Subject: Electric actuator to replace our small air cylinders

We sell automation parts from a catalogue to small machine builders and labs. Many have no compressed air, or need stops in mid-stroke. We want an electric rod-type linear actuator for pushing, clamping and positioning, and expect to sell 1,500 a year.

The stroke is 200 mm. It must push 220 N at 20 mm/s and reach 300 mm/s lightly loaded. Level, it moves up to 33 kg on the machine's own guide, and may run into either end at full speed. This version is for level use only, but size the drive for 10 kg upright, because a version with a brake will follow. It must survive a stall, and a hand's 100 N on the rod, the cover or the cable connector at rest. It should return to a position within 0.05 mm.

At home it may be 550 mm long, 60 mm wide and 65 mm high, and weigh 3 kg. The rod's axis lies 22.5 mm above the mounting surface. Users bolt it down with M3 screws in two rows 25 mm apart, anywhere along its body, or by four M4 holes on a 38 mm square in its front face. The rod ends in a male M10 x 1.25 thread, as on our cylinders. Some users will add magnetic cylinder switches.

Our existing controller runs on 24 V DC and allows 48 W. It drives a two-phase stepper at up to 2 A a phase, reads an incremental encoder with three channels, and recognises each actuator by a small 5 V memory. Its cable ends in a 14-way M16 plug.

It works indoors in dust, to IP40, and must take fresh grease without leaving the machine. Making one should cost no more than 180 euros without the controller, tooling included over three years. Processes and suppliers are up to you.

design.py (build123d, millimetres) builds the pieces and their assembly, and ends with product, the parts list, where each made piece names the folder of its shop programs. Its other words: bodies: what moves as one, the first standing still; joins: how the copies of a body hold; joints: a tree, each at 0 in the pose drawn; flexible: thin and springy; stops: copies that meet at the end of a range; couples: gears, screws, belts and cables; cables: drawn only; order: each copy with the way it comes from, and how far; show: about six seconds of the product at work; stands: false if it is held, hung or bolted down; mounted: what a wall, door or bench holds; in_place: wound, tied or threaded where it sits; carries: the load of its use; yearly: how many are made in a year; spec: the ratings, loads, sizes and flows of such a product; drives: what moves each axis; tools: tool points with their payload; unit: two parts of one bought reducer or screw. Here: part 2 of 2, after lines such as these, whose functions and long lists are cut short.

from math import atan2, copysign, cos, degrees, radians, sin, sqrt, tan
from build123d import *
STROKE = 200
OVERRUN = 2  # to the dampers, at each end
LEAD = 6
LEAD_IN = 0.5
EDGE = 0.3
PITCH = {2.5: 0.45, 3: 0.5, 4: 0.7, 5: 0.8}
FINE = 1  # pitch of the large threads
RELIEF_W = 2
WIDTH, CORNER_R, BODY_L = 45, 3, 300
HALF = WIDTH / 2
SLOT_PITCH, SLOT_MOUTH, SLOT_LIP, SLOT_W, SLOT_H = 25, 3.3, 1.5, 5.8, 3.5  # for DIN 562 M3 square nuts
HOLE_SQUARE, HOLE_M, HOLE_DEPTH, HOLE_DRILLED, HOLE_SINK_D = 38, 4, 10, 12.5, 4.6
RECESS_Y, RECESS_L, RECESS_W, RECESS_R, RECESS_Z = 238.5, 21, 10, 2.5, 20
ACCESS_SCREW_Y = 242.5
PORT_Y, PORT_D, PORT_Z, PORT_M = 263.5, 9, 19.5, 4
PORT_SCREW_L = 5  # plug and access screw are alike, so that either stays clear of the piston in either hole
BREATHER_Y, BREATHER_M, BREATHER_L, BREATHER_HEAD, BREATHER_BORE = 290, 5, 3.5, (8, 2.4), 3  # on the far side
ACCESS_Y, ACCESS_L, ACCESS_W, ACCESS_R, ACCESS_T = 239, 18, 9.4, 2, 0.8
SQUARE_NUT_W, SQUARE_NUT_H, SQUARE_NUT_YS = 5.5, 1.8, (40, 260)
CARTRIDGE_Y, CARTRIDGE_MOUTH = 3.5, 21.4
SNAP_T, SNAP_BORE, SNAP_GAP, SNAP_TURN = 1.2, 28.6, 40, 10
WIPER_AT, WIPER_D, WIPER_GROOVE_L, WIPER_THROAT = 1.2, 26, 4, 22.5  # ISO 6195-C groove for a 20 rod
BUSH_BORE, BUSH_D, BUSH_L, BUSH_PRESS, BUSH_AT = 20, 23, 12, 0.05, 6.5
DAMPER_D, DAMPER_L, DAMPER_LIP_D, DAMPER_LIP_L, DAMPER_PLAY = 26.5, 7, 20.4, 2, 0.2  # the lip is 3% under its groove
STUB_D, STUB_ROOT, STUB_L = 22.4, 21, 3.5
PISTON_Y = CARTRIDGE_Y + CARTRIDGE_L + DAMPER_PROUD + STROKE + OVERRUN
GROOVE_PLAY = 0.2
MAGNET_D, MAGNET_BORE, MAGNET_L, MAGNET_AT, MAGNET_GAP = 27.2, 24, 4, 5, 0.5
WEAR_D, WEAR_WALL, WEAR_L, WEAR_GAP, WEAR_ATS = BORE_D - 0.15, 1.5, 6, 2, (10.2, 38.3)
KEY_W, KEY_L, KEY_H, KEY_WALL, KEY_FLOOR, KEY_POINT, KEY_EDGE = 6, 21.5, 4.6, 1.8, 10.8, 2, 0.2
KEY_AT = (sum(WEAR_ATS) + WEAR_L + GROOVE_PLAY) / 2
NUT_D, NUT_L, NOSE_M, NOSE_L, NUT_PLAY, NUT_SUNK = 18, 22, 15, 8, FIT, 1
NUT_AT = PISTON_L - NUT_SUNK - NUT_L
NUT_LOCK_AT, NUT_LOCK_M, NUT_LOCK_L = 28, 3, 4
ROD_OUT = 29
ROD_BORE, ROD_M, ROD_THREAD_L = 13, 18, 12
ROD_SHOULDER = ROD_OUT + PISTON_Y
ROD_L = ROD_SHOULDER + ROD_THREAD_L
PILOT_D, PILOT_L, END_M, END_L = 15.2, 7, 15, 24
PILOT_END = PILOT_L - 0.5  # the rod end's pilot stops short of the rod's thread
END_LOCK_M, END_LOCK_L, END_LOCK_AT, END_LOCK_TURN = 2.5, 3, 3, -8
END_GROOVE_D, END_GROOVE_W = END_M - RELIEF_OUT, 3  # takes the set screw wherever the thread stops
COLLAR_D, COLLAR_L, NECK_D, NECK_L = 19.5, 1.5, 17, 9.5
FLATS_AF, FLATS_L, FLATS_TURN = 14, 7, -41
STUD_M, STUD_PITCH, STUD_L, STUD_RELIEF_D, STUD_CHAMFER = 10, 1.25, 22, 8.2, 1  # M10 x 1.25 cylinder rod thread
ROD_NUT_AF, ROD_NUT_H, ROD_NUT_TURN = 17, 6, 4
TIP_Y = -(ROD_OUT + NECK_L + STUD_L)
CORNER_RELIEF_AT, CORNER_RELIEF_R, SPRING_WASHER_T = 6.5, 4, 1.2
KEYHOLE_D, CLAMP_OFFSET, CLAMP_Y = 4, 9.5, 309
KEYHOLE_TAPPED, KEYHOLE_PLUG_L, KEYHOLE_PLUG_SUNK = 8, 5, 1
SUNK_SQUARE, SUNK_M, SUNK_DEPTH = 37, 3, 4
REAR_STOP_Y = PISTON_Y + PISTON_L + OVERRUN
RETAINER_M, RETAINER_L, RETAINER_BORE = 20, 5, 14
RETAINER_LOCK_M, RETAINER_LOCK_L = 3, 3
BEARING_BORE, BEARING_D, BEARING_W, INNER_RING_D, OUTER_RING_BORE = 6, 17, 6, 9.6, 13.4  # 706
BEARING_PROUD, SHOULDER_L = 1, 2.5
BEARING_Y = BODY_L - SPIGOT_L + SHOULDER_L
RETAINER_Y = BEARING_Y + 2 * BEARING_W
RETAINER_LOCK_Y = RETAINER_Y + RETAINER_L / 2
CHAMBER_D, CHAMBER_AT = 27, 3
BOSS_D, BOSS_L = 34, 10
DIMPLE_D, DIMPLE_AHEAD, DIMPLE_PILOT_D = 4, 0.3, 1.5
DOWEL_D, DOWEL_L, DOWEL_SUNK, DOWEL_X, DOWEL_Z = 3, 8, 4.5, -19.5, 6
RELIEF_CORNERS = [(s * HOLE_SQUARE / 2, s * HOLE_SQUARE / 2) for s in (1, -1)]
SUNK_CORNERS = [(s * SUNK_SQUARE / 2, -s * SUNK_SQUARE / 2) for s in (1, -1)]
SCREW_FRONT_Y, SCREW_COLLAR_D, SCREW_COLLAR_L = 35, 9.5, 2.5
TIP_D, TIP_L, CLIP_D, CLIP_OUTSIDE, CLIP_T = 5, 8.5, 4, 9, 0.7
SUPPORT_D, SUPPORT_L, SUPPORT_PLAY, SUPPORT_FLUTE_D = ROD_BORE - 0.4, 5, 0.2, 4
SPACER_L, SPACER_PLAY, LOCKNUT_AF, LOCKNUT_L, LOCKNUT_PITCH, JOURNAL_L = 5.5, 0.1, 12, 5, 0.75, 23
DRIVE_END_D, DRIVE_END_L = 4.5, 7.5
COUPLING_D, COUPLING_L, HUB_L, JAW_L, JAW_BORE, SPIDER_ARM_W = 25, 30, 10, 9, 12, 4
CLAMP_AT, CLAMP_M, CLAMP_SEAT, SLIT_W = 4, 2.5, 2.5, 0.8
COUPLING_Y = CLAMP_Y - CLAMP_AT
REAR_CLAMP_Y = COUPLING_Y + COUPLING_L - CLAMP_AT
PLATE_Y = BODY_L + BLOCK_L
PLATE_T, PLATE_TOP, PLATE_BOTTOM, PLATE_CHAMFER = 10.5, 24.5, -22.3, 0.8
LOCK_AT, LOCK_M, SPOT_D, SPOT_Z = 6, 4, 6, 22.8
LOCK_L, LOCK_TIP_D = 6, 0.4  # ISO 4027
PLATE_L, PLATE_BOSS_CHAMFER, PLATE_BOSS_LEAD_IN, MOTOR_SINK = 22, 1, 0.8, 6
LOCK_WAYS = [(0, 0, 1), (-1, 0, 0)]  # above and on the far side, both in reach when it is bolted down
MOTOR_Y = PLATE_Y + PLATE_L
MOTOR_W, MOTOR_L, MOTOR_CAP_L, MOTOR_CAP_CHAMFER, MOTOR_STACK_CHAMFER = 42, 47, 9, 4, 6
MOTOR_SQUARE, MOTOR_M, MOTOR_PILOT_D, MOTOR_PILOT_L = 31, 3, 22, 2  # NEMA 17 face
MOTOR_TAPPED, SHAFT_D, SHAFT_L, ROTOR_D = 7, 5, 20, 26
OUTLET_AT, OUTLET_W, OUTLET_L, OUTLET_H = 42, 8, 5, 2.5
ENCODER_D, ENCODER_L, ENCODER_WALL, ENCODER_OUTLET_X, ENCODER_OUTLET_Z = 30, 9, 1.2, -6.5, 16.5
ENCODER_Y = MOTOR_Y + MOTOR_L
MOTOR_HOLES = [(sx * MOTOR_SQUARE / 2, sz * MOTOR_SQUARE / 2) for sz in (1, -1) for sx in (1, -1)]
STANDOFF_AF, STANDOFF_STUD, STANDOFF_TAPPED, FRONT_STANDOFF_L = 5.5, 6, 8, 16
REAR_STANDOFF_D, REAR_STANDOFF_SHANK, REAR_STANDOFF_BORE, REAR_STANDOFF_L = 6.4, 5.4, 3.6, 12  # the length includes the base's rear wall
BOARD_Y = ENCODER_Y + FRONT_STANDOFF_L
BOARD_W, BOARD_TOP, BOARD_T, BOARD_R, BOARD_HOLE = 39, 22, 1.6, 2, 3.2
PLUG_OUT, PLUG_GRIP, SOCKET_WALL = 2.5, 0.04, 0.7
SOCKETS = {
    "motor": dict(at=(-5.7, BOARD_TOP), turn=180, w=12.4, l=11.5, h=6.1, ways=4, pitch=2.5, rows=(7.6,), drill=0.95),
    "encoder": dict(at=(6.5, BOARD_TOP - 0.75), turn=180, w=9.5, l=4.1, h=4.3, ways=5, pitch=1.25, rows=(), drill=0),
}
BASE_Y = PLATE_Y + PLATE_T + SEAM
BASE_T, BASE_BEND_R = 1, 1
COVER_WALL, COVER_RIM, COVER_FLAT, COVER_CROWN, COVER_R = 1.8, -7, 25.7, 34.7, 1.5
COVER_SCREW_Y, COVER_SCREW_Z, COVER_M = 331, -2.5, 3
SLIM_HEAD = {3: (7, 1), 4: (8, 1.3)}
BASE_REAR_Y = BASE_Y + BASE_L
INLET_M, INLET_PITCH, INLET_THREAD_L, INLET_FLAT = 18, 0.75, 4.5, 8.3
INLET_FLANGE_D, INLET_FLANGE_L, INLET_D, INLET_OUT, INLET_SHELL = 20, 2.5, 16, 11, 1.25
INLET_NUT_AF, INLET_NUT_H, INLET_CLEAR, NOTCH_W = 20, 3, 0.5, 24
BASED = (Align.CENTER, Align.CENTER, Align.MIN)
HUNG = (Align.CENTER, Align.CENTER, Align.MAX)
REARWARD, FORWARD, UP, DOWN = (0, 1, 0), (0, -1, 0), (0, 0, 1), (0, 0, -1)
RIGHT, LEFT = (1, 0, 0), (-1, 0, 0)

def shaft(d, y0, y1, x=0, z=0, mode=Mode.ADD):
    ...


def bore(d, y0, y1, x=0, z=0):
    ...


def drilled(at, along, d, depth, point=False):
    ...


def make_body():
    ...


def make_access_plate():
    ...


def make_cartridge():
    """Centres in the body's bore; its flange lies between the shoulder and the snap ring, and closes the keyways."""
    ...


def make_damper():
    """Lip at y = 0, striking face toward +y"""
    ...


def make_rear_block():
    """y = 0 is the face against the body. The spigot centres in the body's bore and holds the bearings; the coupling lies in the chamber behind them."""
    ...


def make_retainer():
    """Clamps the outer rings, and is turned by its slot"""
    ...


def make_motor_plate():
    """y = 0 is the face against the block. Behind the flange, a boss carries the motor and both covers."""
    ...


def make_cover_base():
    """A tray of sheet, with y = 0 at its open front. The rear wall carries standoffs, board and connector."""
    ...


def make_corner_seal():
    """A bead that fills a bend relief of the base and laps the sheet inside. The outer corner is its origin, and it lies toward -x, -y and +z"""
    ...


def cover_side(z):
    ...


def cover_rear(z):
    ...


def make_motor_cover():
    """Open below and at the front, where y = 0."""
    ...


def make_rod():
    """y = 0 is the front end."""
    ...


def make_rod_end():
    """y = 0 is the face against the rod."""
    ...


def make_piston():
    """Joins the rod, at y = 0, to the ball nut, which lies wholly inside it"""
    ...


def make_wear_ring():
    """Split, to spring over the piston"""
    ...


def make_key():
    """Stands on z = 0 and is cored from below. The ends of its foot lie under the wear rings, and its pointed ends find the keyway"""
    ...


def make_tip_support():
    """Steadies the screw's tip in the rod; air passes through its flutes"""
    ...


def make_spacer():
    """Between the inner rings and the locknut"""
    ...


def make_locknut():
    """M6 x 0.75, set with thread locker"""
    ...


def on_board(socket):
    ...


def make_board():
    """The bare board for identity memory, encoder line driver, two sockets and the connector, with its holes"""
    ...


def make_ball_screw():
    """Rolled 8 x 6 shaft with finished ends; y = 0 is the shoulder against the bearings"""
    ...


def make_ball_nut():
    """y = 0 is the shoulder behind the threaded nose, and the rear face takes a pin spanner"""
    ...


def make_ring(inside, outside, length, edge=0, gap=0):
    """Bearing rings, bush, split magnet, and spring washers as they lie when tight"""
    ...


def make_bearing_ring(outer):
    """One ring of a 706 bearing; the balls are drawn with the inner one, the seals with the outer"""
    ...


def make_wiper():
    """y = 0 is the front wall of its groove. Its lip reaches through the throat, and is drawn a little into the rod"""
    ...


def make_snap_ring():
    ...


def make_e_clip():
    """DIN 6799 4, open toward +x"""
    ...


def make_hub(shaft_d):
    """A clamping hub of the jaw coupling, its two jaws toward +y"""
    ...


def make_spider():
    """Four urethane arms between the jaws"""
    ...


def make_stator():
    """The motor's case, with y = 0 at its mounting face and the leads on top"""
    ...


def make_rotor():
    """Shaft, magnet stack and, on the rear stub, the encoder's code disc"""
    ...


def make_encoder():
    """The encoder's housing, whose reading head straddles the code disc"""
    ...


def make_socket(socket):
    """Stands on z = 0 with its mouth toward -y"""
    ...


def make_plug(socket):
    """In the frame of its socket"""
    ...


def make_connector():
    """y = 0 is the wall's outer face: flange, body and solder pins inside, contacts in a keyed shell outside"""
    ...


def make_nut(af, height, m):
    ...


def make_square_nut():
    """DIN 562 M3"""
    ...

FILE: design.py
def make_front_standoff():
    """Male-female M3, its stud toward -z"""
    with BuildPart() as standoff:
        with BuildSketch():
            RegularPolygon(STANDOFF_AF / 2, 6, major_radius=False, rotation=30)
        extrude(amount=FRONT_STANDOFF_L)
        Cylinder(MOTOR_M / 2, STANDOFF_STUD, align=HUNG)
        drilled((0, 0, FRONT_STANDOFF_L), DOWN, MOTOR_M, STANDOFF_TAPPED)
    return standoff.part


def make_rear_standoff():
    """y = 0 lies on the board. Its shank is clinched in the base's rear wall, which the screw draws onto its shoulder"""
    with BuildPart() as standoff:
        shaft(REAR_STANDOFF_D, 0, REAR_STANDOFF_L - BASE_T)
        shaft(REAR_STANDOFF_SHANK, 0, REAR_STANDOFF_L - 0.1)
        bore(REAR_STANDOFF_BORE, 0, REAR_STANDOFF_L)
    return standoff.part


def make_screw(m, length, head=None, key=None):
    """A socket screw, its shank toward -z: a cap screw, or with the (diameter, height) of another head."""
    head_d, head_h = head or ({2.5: 4.5, 3: 5.5, 4: 7}[m], m)
    with BuildPart() as screw:
        Cylinder(m / 2, length, align=HUNG)
        chamfer(screw.edges().group_by(Axis.Z)[0], 0.11 * m)
        if head_h:
            Cylinder(head_d / 2, head_h, align=BASED)
            chamfer(screw.edges().group_by(Axis.Z)[-1], 0.1 * m)
        with BuildSketch(Plane.XY.offset(head_h)):
            RegularPolygon((key or {2.5: 2, 3: 2.5, 4: 3}[m]) / 2, 6, major_radius=False)
        extrude(amount=-0.5 * m, mode=Mode.SUBTRACT)
    return screw.part


def make_cone_screw():
    """Set screw with a 90 degree point, which lies toward -z."""
    with BuildPart() as screw:
        Cylinder(LOCK_M / 2, LOCK_L, align=HUNG)
        chamfer(screw.edges().group_by(Axis.Z)[0], (LOCK_M - LOCK_TIP_D) / 2)
        with BuildSketch():
            RegularPolygon(LOCK_M / 4, 6, major_radius=False)
        extrude(amount=-LOCK_M / 2, mode=Mode.SUBTRACT)
    return screw.part


def make_breather():
    """Its hollow shank, toward -z, leads the air into the porous head"""
    with BuildPart() as breather:
        add(make_screw(BREATHER_M, BREATHER_L, BREATHER_HEAD, 2.5))
        drilled((0, 0, -BREATHER_L), UP, BREATHER_BORE, BREATHER_L - 1)
    return breather.part


def make_dowel():
    """From z = 0 up"""
    with BuildPart() as dowel:
        Cylinder(DOWEL_D / 2, DOWEL_L, align=BASED)
        chamfer(dowel.edges().filter_by(GeomType.CIRCLE), EDGE)
    return dowel.part


# ================================================================ places
def on_axis(y, turn=0, x=0, z=0):
    return Location((x, y, HALF + z), (0, turn, 0))


def reversed_at(y):
    """On the centreline, with the piece's y pointing forward."""
    return Location((0, y, HALF), (0, 0, 180))


def facing(way, x, y, z):
    """With the piece's z along that way; z is measured from the centreline."""
    return Location(Plane((x, y, HALF + z), x_dir=REARWARD if way in (RIGHT, LEFT) else RIGHT, z_dir=way))


BOARD_PLACE = Location(Plane((0, BOARD_Y, HALF), x_dir=LEFT, z_dir=REARWARD))
CLIP_Y = SCREW_FRONT_Y - SUPPORT_L - 2 * GROOVE_PLAY - CLIP_T
LOCK_TOP = (BOSS_D - DIMPLE_D + LOCK_TIP_D) / 2 + DIMPLE_AHEAD + LOCK_L
HEAD_R = SLIM_HEAD[COVER_M][0] / 2

if __name__ == "__main__":
    damper, wear_ring, key = make_damper(), make_wear_ring(), make_key()
    inner_ring, outer_ring, square_nut = make_bearing_ring(False), make_bearing_ring(True), make_square_nut()
    corner_screw, spring_washer = make_screw(HOLE_M, 16), make_ring(HOLE_M + 0.1, 7, SPRING_WASHER_T, gap=0.3)
    long_screw, clamp_screw = make_screw(MOTOR_M, 20), make_screw(CLAMP_M, 8)
    lock_screw, end_screw = make_cone_screw(), make_screw(END_LOCK_M, END_LOCK_L, (0, 0), 1.3)
    cover_screw, base_screw = make_screw(COVER_M, 8, SLIM_HEAD[COVER_M], 1.5), make_screw(COVER_M, 20, SLIM_HEAD[COVER_M], 1.5)
    port_screw = make_screw(PORT_M, PORT_SCREW_L, SLIM_HEAD[PORT_M], 2.5)
    front_standoff, rear_standoff, corner_seal = make_front_standoff(), make_rear_standoff(), make_corner_seal()
    side_seat = cover_side(COVER_SCREW_Z - HEAD_R / 2)
    rear_seat = BASE_Y + cover_rear(MOTOR_SQUARE / 2 - HEAD_R / 2)
    assembly = Compound(children=[
        on_axis(0) * make_body(),  # Body-1
        facing(UP, 0, ACCESS_Y, RECESS_Z) * make_access_plate(),  # Access plate-1
        facing(UP, 0, ACCESS_SCREW_Y, RECESS_Z + ACCESS_T) * port_screw,  # Access screw-1
        facing(UP, 0, PORT_Y, PORT_Z) * port_screw,  # Port plug-1
        facing(LEFT, -PORT_Z, BREATHER_Y, 0) * make_breather(),  # Breather-1
        *[facing(UP, s * SLOT_PITCH / 2, y, SLOT_LIP - HALF) * square_nut for y in SQUARE_NUT_YS for s in (1, -1)],  # Square nut
        on_axis(CARTRIDGE_Y) * make_cartridge(),  # Rod cartridge-1
        on_axis(CARTRIDGE_Y - SNAP_T, -SNAP_TURN) * make_snap_ring(),  # Snap ring-1
        on_axis(CARTRIDGE_Y + WIPER_AT) * make_wiper(),  # Wiper-1
        on_axis(CARTRIDGE_Y + BUSH_AT) * make_ring(BUSH_BORE + BUSH_PRESS, BUSH_D + BUSH_PRESS, BUSH_L, LEAD_IN),  # Rod bush-1
        reversed_at(PISTON_Y + STUB_L) * damper,  # Damper-1
        reversed_at(REAR_STOP_Y + DAMPER_L) * damper,  # Damper-2
        on_axis(-ROD_OUT, END_LOCK_TURN) * make_rod(),  # Rod-1
        on_axis(-ROD_OUT, FLATS_TURN) * make_rod_end(),  # Rod end-1
        on_axis(END_LOCK_AT - ROD_OUT, END_LOCK_TURN) * Pos(0, 0, END_GROOVE_D / 2 + END_LOCK_L) * end_screw,  # Rod set screw-1
        on_axis(-ROD_OUT - NECK_L - ROD_NUT_H, ROD_NUT_TURN) * make_nut(ROD_NUT_AF, ROD_NUT_H, STUD_M),  # Rod nut-1
        on_axis(PISTON_Y) * make_piston(),  # Piston-1
        *[on_axis(PISTON_Y + at + GROOVE_PLAY / 2, turn) * wear_ring for at, turn in zip(WEAR_ATS, (135, -135))],  # Wear ring
        on_axis(PISTON_Y + MAGNET_AT + GROOVE_PLAY / 2) * make_ring(MAGNET_BORE, MAGNET_D, MAGNET_L, gap=MAGNET_GAP),  # Magnet-1
        *[facing(way, way[0] * KEY_FLOOR, PISTON_Y + KEY_AT, 0) * key for way in (RIGHT, LEFT)],  # Key
        on_axis(PISTON_Y + NUT_AT) * make_ball_nut(),  # Ball nut-1
        facing(DOWN, 0, PISTON_Y + NUT_LOCK_AT, -NUT_D / 2 - NUT_LOCK_L) * make_screw(NUT_LOCK_M, NUT_LOCK_L, (0, 0), 1.5),  # Nut set screw-1
        on_axis(BEARING_Y) * make_ball_screw(),  # Ball screw-1
        on_axis(SCREW_FRONT_Y - SUPPORT_L - GROOVE_PLAY) * make_tip_support(),  # Tip support-1
        facing(REARWARD, 0, CLIP_Y, 0) * make_e_clip(),  # Tip clip-1
        *[on_axis(BEARING_Y + k * BEARING_W) * inner_ring for k in range(2)],  # Bearing inner ring
        *[on_axis(BEARING_Y + k * BEARING_W) * outer_ring for k in range(2)],  # Bearing outer ring
        reversed_at(RETAINER_Y + RETAINER_L) * make_retainer(),  # Bearing retainer-1
        facing(DOWN, 0, RETAINER_LOCK_Y, -RETAINER_M / 2 - RETAINER_LOCK_L) * make_screw(RETAINER_LOCK_M, RETAINER_LOCK_L, (0, 0), 1.5),  # Retainer set screw-1
        on_axis(RETAINER_Y) * make_spacer(),  # Spacer-1
        on_axis(RETAINER_Y + SPACER_L) * make_locknut(),  # Locknut-1
        on_axis(BODY_L) * make_rear_block(),  # Rear block-1
        *[on_axis(BODY_L + CORNER_RELIEF_AT, 0, x, z) * spring_washer for x, z in RELIEF_CORNERS],  # Spring washer
        *[facing(REARWARD, x, BODY_L + CORNER_RELIEF_AT + SPRING_WASHER_T, z) * corner_screw for x, z in RELIEF_CORNERS],  # Corner screw
        *[facing(REARWARD, x, PLATE_Y - SUNK_DEPTH, z) * long_screw for x, z in SUNK_CORNERS],  # Block screw
        facing(REARWARD, DOWEL_X, PLATE_Y - DOWEL_SUNK, DOWEL_Z) * make_dowel(),  # Dowel-1
        on_axis(COUPLING_Y) * make_hub(DRIVE_END_D),  # Screw hub-1
        on_axis(COUPLING_Y + HUB_L) * make_spider(),  # Spider-1
        reversed_at(COUPLING_Y + COUPLING_L) * make_hub(SHAFT_D),  # Motor hub-1
        *[facing(UP, x, y, CLAMP_SEAT) * clamp_screw for x, y in ((CLAMP_OFFSET, CLAMP_Y), (-CLAMP_OFFSET, REAR_CLAMP_Y))],  # Clamp screw
        on_axis(PLATE_Y) * make_motor_plate(),  # Motor plate-1
        *[facing(way, 0, PLATE_Y + LOCK_AT, 0) * Pos(0, 0, LOCK_TOP) * lock_screw for way in LOCK_WAYS],  # Plate set screw
        facing(UP, CLAMP_OFFSET, CLAMP_Y, HALF - KEYHOLE_PLUG_SUNK) * make_screw(KEYHOLE_D, KEYHOLE_PLUG_L, (0, 0), 2),  # Key hole plug-1
        on_axis(MOTOR_Y) * make_stator(),  # Motor stator-1
        on_axis(MOTOR_Y) * make_rotor(),  # Motor rotor-1
        on_axis(ENCODER_Y) * make_encoder(),  # Encoder-1
        *[facing(FORWARD, x, PLATE_Y + MOTOR_SINK, z) * long_screw for x, z in MOTOR_HOLES],  # Motor screw
        *[facing(REARWARD, x, ENCODER_Y, z) * front_standoff for x, z in MOTOR_HOLES],  # Front standoff
        BOARD_PLACE * make_board(),  # Identity board-1
        BOARD_PLACE * on_board(SOCKETS["motor"]) * make_socket(SOCKETS["motor"]),  # Motor socket-1
        BOARD_PLACE * on_board(SOCKETS["encoder"]) * make_socket(SOCKETS["encoder"]),  # Encoder socket-1
        BOARD_PLACE * on_board(SOCKETS["motor"]) * make_plug(SOCKETS["motor"]),  # Motor plug-1
        BOARD_PLACE * on_board(SOCKETS["encoder"]) * make_plug(SOCKETS["encoder"]),  # Encoder plug-1
        *[on_axis(BOARD_Y + BOARD_T, 0, x, z) * rear_standoff for x, z in MOTOR_HOLES],  # Rear standoff
        on_axis(BASE_Y) * make_cover_base(),  # Cover base-1
        *[Location((x, BASE_REAR_Y, HALF + PLATE_BOTTOM), (0, 0, turn)) * corner_seal for x, turn in ((HALF, 0), (-HALF, 90))],  # Corner seal
        *[facing(REARWARD, x, BASE_REAR_Y, z) * base_screw for x, z in MOTOR_HOLES[2:]],  # Base screw
        on_axis(BASE_REAR_Y) * make_connector(),  # Connector-1
        on_axis(BASE_REAR_Y) * make_nut(INLET_NUT_AF, INLET_NUT_H, INLET_M),  # Connector nut-1
        on_axis(BASE_Y) * make_motor_cover(),  # Motor cover-1
        *[facing(way, way[0] * side_seat, COVER_SCREW_Y, COVER_SCREW_Z) * cover_screw for way in (RIGHT, LEFT)],  # Cover screw
        *[facing(REARWARD, x, rear_seat, z) * base_screw for x, z in MOTOR_HOLES[:2]],  # Base screw
    ])


# ================================================================ product
def thread(male, d, pitch, start, end):
    return {"male": male, "d": d, "pitch": pitch, "from": list(start), "to": list(end)}


def axial(male, d, pitch, y0, y1, x=0, z=0):
    return thread(male, d, pitch, (x, y0, z), (x, y1, z))


def slim_screw(m, length):
    return {"bought": f"slim-head socket screw M{m}x{length}", "material": "stainless steel 304", "finish": "stainless steel",
            "threads": [thread(True, m, PITCH[m], (0, 0, 0), (0, 0, -length))]}


def hub(shaft_d):
    return {"bought": f"jaw coupling 25 x 30, clamping hub with {shaft_d} mm bore", "material": "aluminium 6061-T6", "finish": "aluminium", "grams": 15,
            "threads": [thread(False, CLAMP_M, PITCH[CLAMP_M], (CLAMP_OFFSET, CLAMP_AT, -SLIT_W / 2), (CLAMP_OFFSET, CLAMP_AT, -8))]}


def nylon(name, finish="white plastic"):
    return {"bought": name, "material": "PA6", "finish": finish}


def copies(name, first, last):
    return [f"{name}-{k}" for k in range(first, last + 1)]


def put(names, way=None, travel=None):
    step = {"put": [names] if isinstance(names, str) else names}
    return step | ({"from": list(way), "travel": travel} if way else {})


def point(x, y, z, way):
    return ["housing", [x, y, HALF + z], list(way)]


def plug_pin(name, k):
    """Where wire k leaves a plug, as (x, y, z from the centreline)."""
    socket = SOCKETS[name]
    spot = (BOARD_PLACE * on_board(socket) * Pos((k - (socket["ways"] - 1) / 2) * socket["pitch"], -PLUG_OUT, socket["h"] / 2)).position
    return spot.X, spot.Y, spot.Z - HALF


def arched_wire(d, colour, start, end, top):
    """Rises from an outlet, runs back under the roof, and drops into a plug."""
    bend = min(top - end[2], (end[1] - start[1]) / 2)
    over = [point(start[0], start[1] + bend, top, REARWARD), point(end[0], end[1] - bend, top, REARWARD)]
    if end[1] - start[1] < 3 * bend:
        over = [point(start[0], start[1], top - bend, UP), point((start[0] + end[0]) / 2, (start[1] + end[1]) / 2, top, REARWARD)]
    return {"d": d, "finish": f"{colour} plastic", "through": [point(*start, UP), *over, point(*end, DOWN)]}


PHASE_COLOURS = ("black", "green", "red", "blue")  # A1, A2, B1, B2
ENCODER_COLOURS = ("red", "black", "yellow", "white", "orange")
MOTOR = "stepper motor 42 x 47, 24 V 2 A 0.45 N m, M3 holes in both end caps, with 800 ppr incremental encoder"
BALL_SCREW = "ball screw 8 x 6, rolled, C10, with finished ends and threaded-nose nut"
BEARING = "angular contact ball bearing 706, 6 x 17 x 6, sealed both sides, greased for life, matched for pairing"
ANODISED = "#d9e0e0 anodised aluminium"

product = {
    "name": "Electric rod actuator ESD2-45, 200 mm stroke",
    "yearly": 1500,
    "pieces": {
        "Body": {"folder": "body", "material": "aluminium 6063-T6", "finish": ANODISED},
        "Access plate": {"folder": "access_plate", "material": "stainless steel 304", "finish": "stainless steel"},
        "Rod cartridge": {"folder": "rod_cartridge", "material": "aluminium 6061-T6", "finish": "#8c999c anodised aluminium"},
        "Damper": {"folder": "damper", "material": "TPU", "finish": "#b5532e plastic"},
        "Rod": {"folder": "rod", "material": "stainless steel 304", "finish": "polished stainless steel",
                "threads": [axial(True, ROD_M, FINE, ROD_SHOULDER + RELIEF_W, ROD_L), axial(False, END_M, FINE, PILOT_L, END_L)]},
        "Rod end": {"folder": "rod_end", "material": "steel C45", "finish": "zinc steel",
                    "threads": [axial(True, END_M, FINE, PILOT_END + RELIEF_W, END_L), axial(True, STUD_M, STUD_PITCH, -NECK_L - RELIEF_W, -NECK_L - STUD_L)]},
        "Piston": {"folder": "piston", "material": "aluminium 6061-T6", "finish": "aluminium",
                   "threads": [axial(False, ROD_M, FINE, 0, NUT_AT - NOSE_L - RELIEF_W), axial(False, NOSE_M, FINE, NUT_AT - NOSE_L, NUT_AT)]},
        "Wear ring": {"folder": "wear_ring", "material": "acetal (POM)", "finish": "#e8dfb8 plastic", "flexible": True},
        "Key": {"folder": "key", "material": "acetal (POM)", "finish": "white plastic"},
        "Tip support": {"folder": "tip_support", "material": "acetal (POM)", "finish": "white plastic"},
        "Bearing retainer": {"folder": "bearing_retainer", "material": "free-cutting steel 11SMnPb30", "finish": "blackened steel",
                             "threads": [axial(True, RETAINER_M, FINE, 0, RETAINER_L)]},
        "Spacer": {"folder": "spacer", "material": "free-cutting steel 11SMnPb30", "finish": "blackened steel"},
        "Locknut": {"folder": "locknut", "material": "free-cutting steel 11SMnPb30", "finish": "blackened steel",
                    "threads": [axial(False, BEARING_BORE, LOCKNUT_PITCH, 0, LOCKNUT_L)]},
        "Rear block": {"folder": "rear_block", "material": "aluminium 6061-T6", "finish": "#c9d2d1 anodised aluminium",
                       "threads": [axial(False, RETAINER_M, FINE, CHAMBER_AT, RETAINER_Y - BEARING_PROUD + RELIEF_W - BODY_L)]},
        "Motor plate": {"folder": "motor_plate", "material": "aluminium 6061-T6", "finish": "#eef0f3 anodised aluminium"},
        "Identity board": {"folder": "identity_board", "material": "FR4", "finish": "green plastic"},
        "Cover base": {"folder": "cover_base", "material": "aluminium 5052-H32", "finish": "#aab4ba anodised aluminium"},
        "Motor cover": {"folder": "motor_cover", "material": "PC-ABS V0", "finish": "#cdd8d6 plastic"},
        "Ball screw": {"bought": BALL_SCREW, "material": "steel C45", "finish": "steel", "grams": 100,
                       "threads": [axial(True, BEARING_BORE, LOCKNUT_PITCH, 2 * BEARING_W + SPACER_L - 1, JOURNAL_L)]},
        "Ball nut": {"bought": BALL_SCREW, "material": "case-hardening steel 16MnCr5", "finish": "steel", "grams": 42,
                     "threads": [axial(True, NOSE_M, FINE, 0, -NOSE_L)]},
        "Bearing inner ring": {"bought": BEARING, "material": "bearing steel 100Cr6", "finish": "steel", "grams": 2.5},
        "Bearing outer ring": {"bought": BEARING, "material": "bearing steel 100Cr6", "finish": "steel", "grams": 3.5},
        "Motor stator": {"bought": MOTOR, "material": "electrical steel M400-50A", "finish": "black paint", "grams": 290,
                         "threads": [axial(False, MOTOR_M, PITCH[MOTOR_M], *ys, x, z) for x, z in MOTOR_HOLES for ys in ((0, MOTOR_TAPPED), (MOTOR_L, MOTOR_L - MOTOR_TAPPED))]},
        "Motor rotor": {"bought": MOTOR, "material": "steel C45", "finish": "steel", "grams": 90},
        "Encoder": {"bought": MOTOR, "material": "PBT-GF30", "finish": "dark grey plastic", "grams": 15},
        "Screw hub": hub(DRIVE_END_D),
        "Motor hub": hub(SHAFT_D),
        "Spider": {"bought": "jaw coupling 25 x 30, urethane spider", "material": "TPU", "finish": "red plastic"},
        "Rod bush": {"bought": "PTFE-lined wrapped bush 20 x 23 x 12, ISO 3547", "material": "phosphor bronze", "finish": "bronze"},
        "Wiper": {"bought": "rod wiper 20 x 26 for an ISO 6195-C groove", "material": "rubber NBR", "finish": "black rubber"},
        "Magnet": {"bought": "split rubber-bonded NdFeB magnet ring 24 x 27.2 x 4, Br 0.5 T, magnetised along its axis", "material": "rubber NBR", "finish": "#3a3230 rubber", "grams": 2},
        "Snap ring": {"bought": "constant-section snap ring 32 x 1.2 for a DIN 472 groove", "material": "spring steel", "finish": "#707476 steel", "flexible": True},
        "Rod nut": {"bought": "thin hexagon nut M10x1.25, JIS B 1181 type 3", "material": "mild steel S235", "finish": "#c4c6c4 steel",
                    "threads": [axial(False, STUD_M, STUD_PITCH, 0, ROD_NUT_H)]},
        "Rod set screw": {"bought": "ISO4026 M2.5x3", "finish": "blackened steel"},
        "Tip clip": {"bought": "DIN6799 4", "flexible": True},
        "Nut set screw": {"bought": "ISO4026 M3x4"},
        "Retainer set screw": {"bought": "ISO4026 M3x3"},  # brass-tipped, to spare the thread
        "Plate set screw": {"bought": "cone-point set screw ISO 4027 M4x6", "material": "alloy steel 42CrMo4", "finish": "blackened steel",
                            "threads": [thread(True, LOCK_M, PITCH[LOCK_M], (0, 0, 0), (0, 0, (LOCK_M - LOCK_TIP_D) / 2 - LOCK_L))]},
        "Key hole plug": {"bought": "ISO4026 M4x5", "finish": "blackened steel"},  # a nylon patch keeps it in place
        "Corner screw": {"bought": "ISO4762 M4x16", "finish": "stainless steel"},
        "Spring washer": {"bought": "spring washer DIN 7980 4", "material": "stainless spring steel 301", "finish": "stainless steel"},
        "Block screw": {"bought": "ISO4762 M3x20"},  # these, the motor screws, standoffs and set screws go in with thread locker
        "Motor screw": {"bought": "ISO4762 M3x20"},
        "Clamp screw": {"bought": "ISO4762 M2.5x8"},
        "Dowel": {"bought": "ISO2338 3x8"},
        "Access screw": slim_screw(PORT_M, PORT_SCREW_L),
        "Port plug": slim_screw(PORT_M, PORT_SCREW_L),
        "Breather": {"bought": "sintered bronze breather M5, low head", "material": "sintered bronze", "finish": "bronze",
                     "threads": [thread(True, BREATHER_M, PITCH[BREATHER_M], (0, 0, 0), (0, 0, -BREATHER_L))]},
        "Cover screw": slim_screw(COVER_M, 8),
        "Base screw": slim_screw(COVER_M, 20),
        "Corner seal": {"bought": "neutral-cure silicone sealant, one bead", "material": "silicone", "finish": "#aab4ba rubber"},
        "Square nut": {"bought": "square nut DIN 562 M3", "material": "mild steel S235", "finish": "zinc steel",
                       "threads": [thread(False, 3, PITCH[3], (0, 0, 0), (0, 0, SQUARE_NUT_H))]},
        "Front standoff": {"bought": f"hexagon standoff M3x{FRONT_STANDOFF_L}, male-female", "material": "brass C360", "finish": "brass",
                           "threads": [thread(True, MOTOR_M, PITCH[MOTOR_M], (0, 0, 0), (0, 0, -STANDOFF_STUD)),
                                       thread(False, MOTOR_M, PITCH[MOTOR_M], (0, 0, FRONT_STANDOFF_L), (0, 0, FRONT_STANDOFF_L - STANDOFF_TAPPED))]},
        "Rear standoff": {"bought": "self-clinching standoff, unthreaded, 3.6 bore x 11, knurled shank for a 5.4 hole", "material": "free-cutting steel 11SMnPb30", "finish": "zinc steel"},
        "Motor socket": nylon("socket JST S4B-XH-A-1, 4 ways, 3 A"),
        "Motor plug": nylon("plug JST XHP-4, 4 ways, 3 A"),
        "Encoder socket": nylon("socket JST SM05B-GHS, 5 ways, 1 A"),
        "Encoder plug": nylon("plug JST GHR-05V, 5 ways, 1 A"),
        "Connector": {"bought": "panel connector M16, IEC 61076-2-106, 14 pins, 60 V 3 A, dip solder, nut outside", "material": "zinc", "finish": "nickel", "grams": 14,
                      "threads": [axial(True, INLET_M, INLET_PITCH, -BASE_T, INLET_THREAD_L)]},
        "Connector nut": {"bought": "panel nut M18x0.75", "material": "brass C360", "finish": "nickel",
                          "threads": [axial(False, INLET_M, INLET_PITCH, 0, INLET_NUT_H)]},
    },
    "bodies": {
        "housing": ["Body-1"],
        "rod": ["Rod-1", "Rod end-1", "Rod set screw-1", "Rod nut-1", "Piston-1", *copies("Wear ring", 1, 2), "Magnet-1", *copies("Key", 1, 2),
                "Damper-1", "Ball nut-1", "Nut set screw-1"],
        # the tip support only slides in the rod while the screw turns in it, but is listed with the screw
        "screw": ["Ball screw-1", "Tip support-1", "Tip clip-1", *copies("Bearing inner ring", 1, 2), "Spacer-1", "Locknut-1",
                  "Screw hub-1", "Spider-1", "Motor hub-1", *copies("Clamp screw", 1, 2), "Motor rotor-1"],
    },
    "joins": [
        ["Rod bush-1", "Rod cartridge-1", "press"],
        ["Rod-1", "Piston-1", "glue"],  # thread locker
        ["Locknut-1", "Ball screw-1", "glue"],  # thread locker
        ["Dowel-1", "Rear block-1", "press"],
        *[[name, "Cover base-1", "press"] for name in copies("Rear standoff", 1, 4)],
        *[[name, "Cover base-1", "glue"] for name in copies("Corner seal", 1, 2)],
        ["Screw hub-1", "Ball screw-1", "clamp"],
        ["Motor hub-1", "Motor rotor-1", "clamp"],
        *[[name, "Identity board-1", "solder"] for name in ("Connector-1", "Motor socket-1", "Encoder socket-1")],
        *[[f"{name} plug-1", f"{name} socket-1", "press"] for name in ("Motor", "Encoder")],
    ],
    "joints": [
        {"name": "stroke", "type": "slide", "on": "housing", "moves": "rod", "at": [0, 0, HALF], "axis": list(FORWARD), "range": [-OVERRUN, STROKE + OVERRUN]},
        {"name": "motor", "type": "hinge", "on": "housing", "moves": "screw", "at": [0, BEARING_Y + BEARING_W, HALF], "axis": list(REARWARD)},
    ],
    "stops": [
        {"joint": "stroke", "at": -OVERRUN, "between": ["Piston-1", "Damper-2"]},
        {"joint": "stroke", "at": STROKE + OVERRUN, "between": ["Damper-1", "Rod cartridge-1"]},
    ],
    "couples": [{"follows": "motor", "drive": "stroke", "ratio": 360 / LEAD, "between": ["Ball screw-1", "Ball nut-1"], "unit": True}],
    # At 90% efficiency 0.28 N m gives 260 N: the 220 N of push, and up to 40 N of drag in wiper, seals and keys. The holding torque of 0.45 N m gives 420 N.
    # The rated payload at 3 m/s2 asks 0.2 N m. 3000 rpm gives 300 mm/s, at light load only
    "drives": [{"joint": "stroke", "by": ["Motor stator-1", "Motor rotor-1"], "rated": 260, "peak": 420, "speed": 300, "brake": False}],

    # This build has no brake, and its screw runs back without power: it is for level use only, where it moves up to 33 kg on a guide of their own.
    "tools": [{"on": "Rod end-1", "at": [0, TIP_Y, HALF], "payload_kg": 10}],
    # The controller is a box of its own on 24 V DC, 3 A peak. It holds the drivers, and its stop circuit cuts the phases.
    # Phases A and B: 24 V chopped, 2 A each; connector J1 > board > J2 > four wires > motor.
    # Logic: 5 V, 0.15 A at most; J1 > memory U2, line driver U1, and J3 > encoder.
    # Encoder A, B, Z: five wires > J3 > U1 > three pairs of J1 > the controller's counter.
    # Identity: U2 > SDA and SCL of J1. There is no brake, fan or limit switch: it homes against the rear damper.
    "cables": [
        *[arched_wire(1.3, colour, (1.6 * (k - 1.5), MOTOR_Y + OUTLET_AT, MOTOR_W / 2 + OUTLET_H), plug_pin("motor", k), 30)
          for k, colour in enumerate(PHASE_COLOURS)],
        *[arched_wire(0.9, colour, (ENCODER_OUTLET_X + 1.25 * (k - 2), ENCODER_Y + ENCODER_L / 2, ENCODER_OUTLET_Z), plug_pin("encoder", k), 30)
          for k, colour in enumerate(ENCODER_COLOURS)],
    ],
    "order": [
        {"group": "piston", "steps": [
            put("Piston-1"), put("Key-1", RIGHT, 10), put("Key-2", LEFT, 10),
            put("Wear ring-2", REARWARD, 15), put("Wear ring-1", FORWARD, 20), put("Magnet-1", FORWARD, 15), put("Damper-1", FORWARD, 10)]},
        {"group": "rod", "steps": [
            put("Rod-1"), put("Rod end-1", FORWARD, 30), put("Rod set screw-1", (sin(radians(END_LOCK_TURN)), 0, cos(radians(END_LOCK_TURN))), 10)]},
        {"group": "drive", "steps": [
            put("Rear block-1"), put("Dowel-1", REARWARD, 20),
            put(["Bearing inner ring-1", "Bearing outer ring-1"], REARWARD, 50), put(["Bearing inner ring-2", "Bearing outer ring-2"], REARWARD, 45),
            put("Bearing retainer-1", REARWARD, 40), put("Retainer set screw-1", DOWN, 15), put("Damper-2", FORWARD, 10),
            put(["Ball screw-1", "Ball nut-1"], FORWARD, 50), put("Spacer-1", REARWARD, 40), put("Locknut-1", REARWARD, 35),
            put("@piston", FORWARD, 260), put("Nut set screw-1", DOWN, 10),
            put("Tip support-1", FORWARD, 15), put("Tip clip-1", LEFT, 10), put("@rod", FORWARD, 220)]},
        {"group": "cartridge", "steps": [
            put("Rod cartridge-1"), put("Wiper-1", FORWARD, 10), put("Rod bush-1", REARWARD, 20)]},
        {"group": "motor", "steps": [
            put("Motor plate-1"), put(["Motor stator-1", "Motor rotor-1", "Encoder-1"], REARWARD, 30), put(copies("Motor screw", 1, 4), FORWARD, 30),
            {"group": "rear hub", "steps": [put("Motor hub-1"), put("Clamp screw-2", UP, 20)]}, put("@rear hub", FORWARD, 30),
            put("Spider-1", FORWARD, 15),
            {"group": "front hub", "steps": [put("Screw hub-1"), put("Clamp screw-1", UP, 20)]}, put("@front hub", FORWARD, 15)]},
        {"group": "board", "steps": [put("Identity board-1"), put(["Motor socket-1", "Encoder socket-1"], REARWARD, 10)]},
        {"group": "base", "steps": [
            put("Cover base-1"), put(copies("Rear standoff", 1, 4), FORWARD, 90), put(copies("Corner seal", 1, 2)) | {"in_place": "poured"},
            put("Connector-1", FORWARD, 100), put("Connector nut-1", REARWARD, 15), put("@board", FORWARD, 90)]},
        put("Body-1"), put("Breather-1", LEFT, 10),
        put("@drive", REARWARD, 340),
        put(copies("Spring washer", 1, 2), REARWARD, 25), put(copies("Corner screw", 1, 2), REARWARD, 35), put(copies("Block screw", 1, 2), REARWARD, 35),
        put("@cartridge", FORWARD, 100), put("Snap ring-1", FORWARD, 70), put("Rod nut-1", FORWARD, 30),
        put("@motor", REARWARD, 30), *[put(f"Plate set screw-{k}", way, 15) for k, way in enumerate(LOCK_WAYS, 1)], put("Key hole plug-1", UP, 10),
        put(copies("Front standoff", 1, 4), REARWARD, 20), put("@base", REARWARD, 100), put(copies("Base screw", 1, 2), REARWARD, 25),
        put(["Motor plug-1", "Encoder plug-1"], UP, 12),
        put("Motor cover-1", UP, 50), put(copies("Base screw", 3, 4), REARWARD, 25), put("Cover screw-1", RIGHT, 15), put("Cover screw-2", LEFT, 15),
        put("Access plate-1", UP, 10), put(["Access screw-1", "Port plug-1"], UP, 12),
        put(copies("Square nut", 3, 4), FORWARD, 270), put(copies("Square nut", 1, 2), FORWARD, 50),
    ],
    "show": [
        {"move": {"stroke": STROKE}, "seconds": 1.6},
        {"move": {"stroke": 80}, "seconds": 1},
        {"move": {"stroke": 160}, "seconds": 0.8},
        {"move": {"stroke": 180}, "seconds": 1, "steady": True},
        {"move": {"stroke": 0}, "seconds": 1.6},
    ],
    "carries": [{"on": ["Rod end-1"], "newtons": 220, "way": list(REARWARD)}],
    "stands": False,
    # the machine's own four M3 screws go into the square nuts, and are left out
    "mounted": ["Body-1", *copies("Square nut", 1, 4)],
    "spec": {
        "grams": 2300,
        "volts": 24,
        "watts": 48,
        "ip": 40,
        "size": [None, BASE_REAR_Y + INLET_OUT - TIP_Y, HALF + COVER_CROWN],
        # stall thrust both ways, and a hand on rod, cover and connector at rest; in use, side loads belong on the machine's guide
        "loads": [{"on": "Rod end-1", "newtons": 420, "way": list(way)} for way in (FORWARD, REARWARD)]
        + [{"on": name, "newtons": 100, "way": list(way)} for name, way in (("Rod end-1", DOWN), ("Motor cover-1", DOWN), ("Connector-1", FORWARD))],
        "mates": [["Rod end-1", f"M{STUD_M}x{STUD_PITCH}"], ["Body-1", f"holes {HOLE_SQUARE}"], ["Motor plate-1", "NEMA 17"]],
        # at the pushing speed of 20 mm/s the motor gives about 0.36 N m
        "work": [{"drive": "stroke", "by": "motor", "out": "stroke", "travel": STROKE, "newtons": 220, "rated": 340}],
    },
}
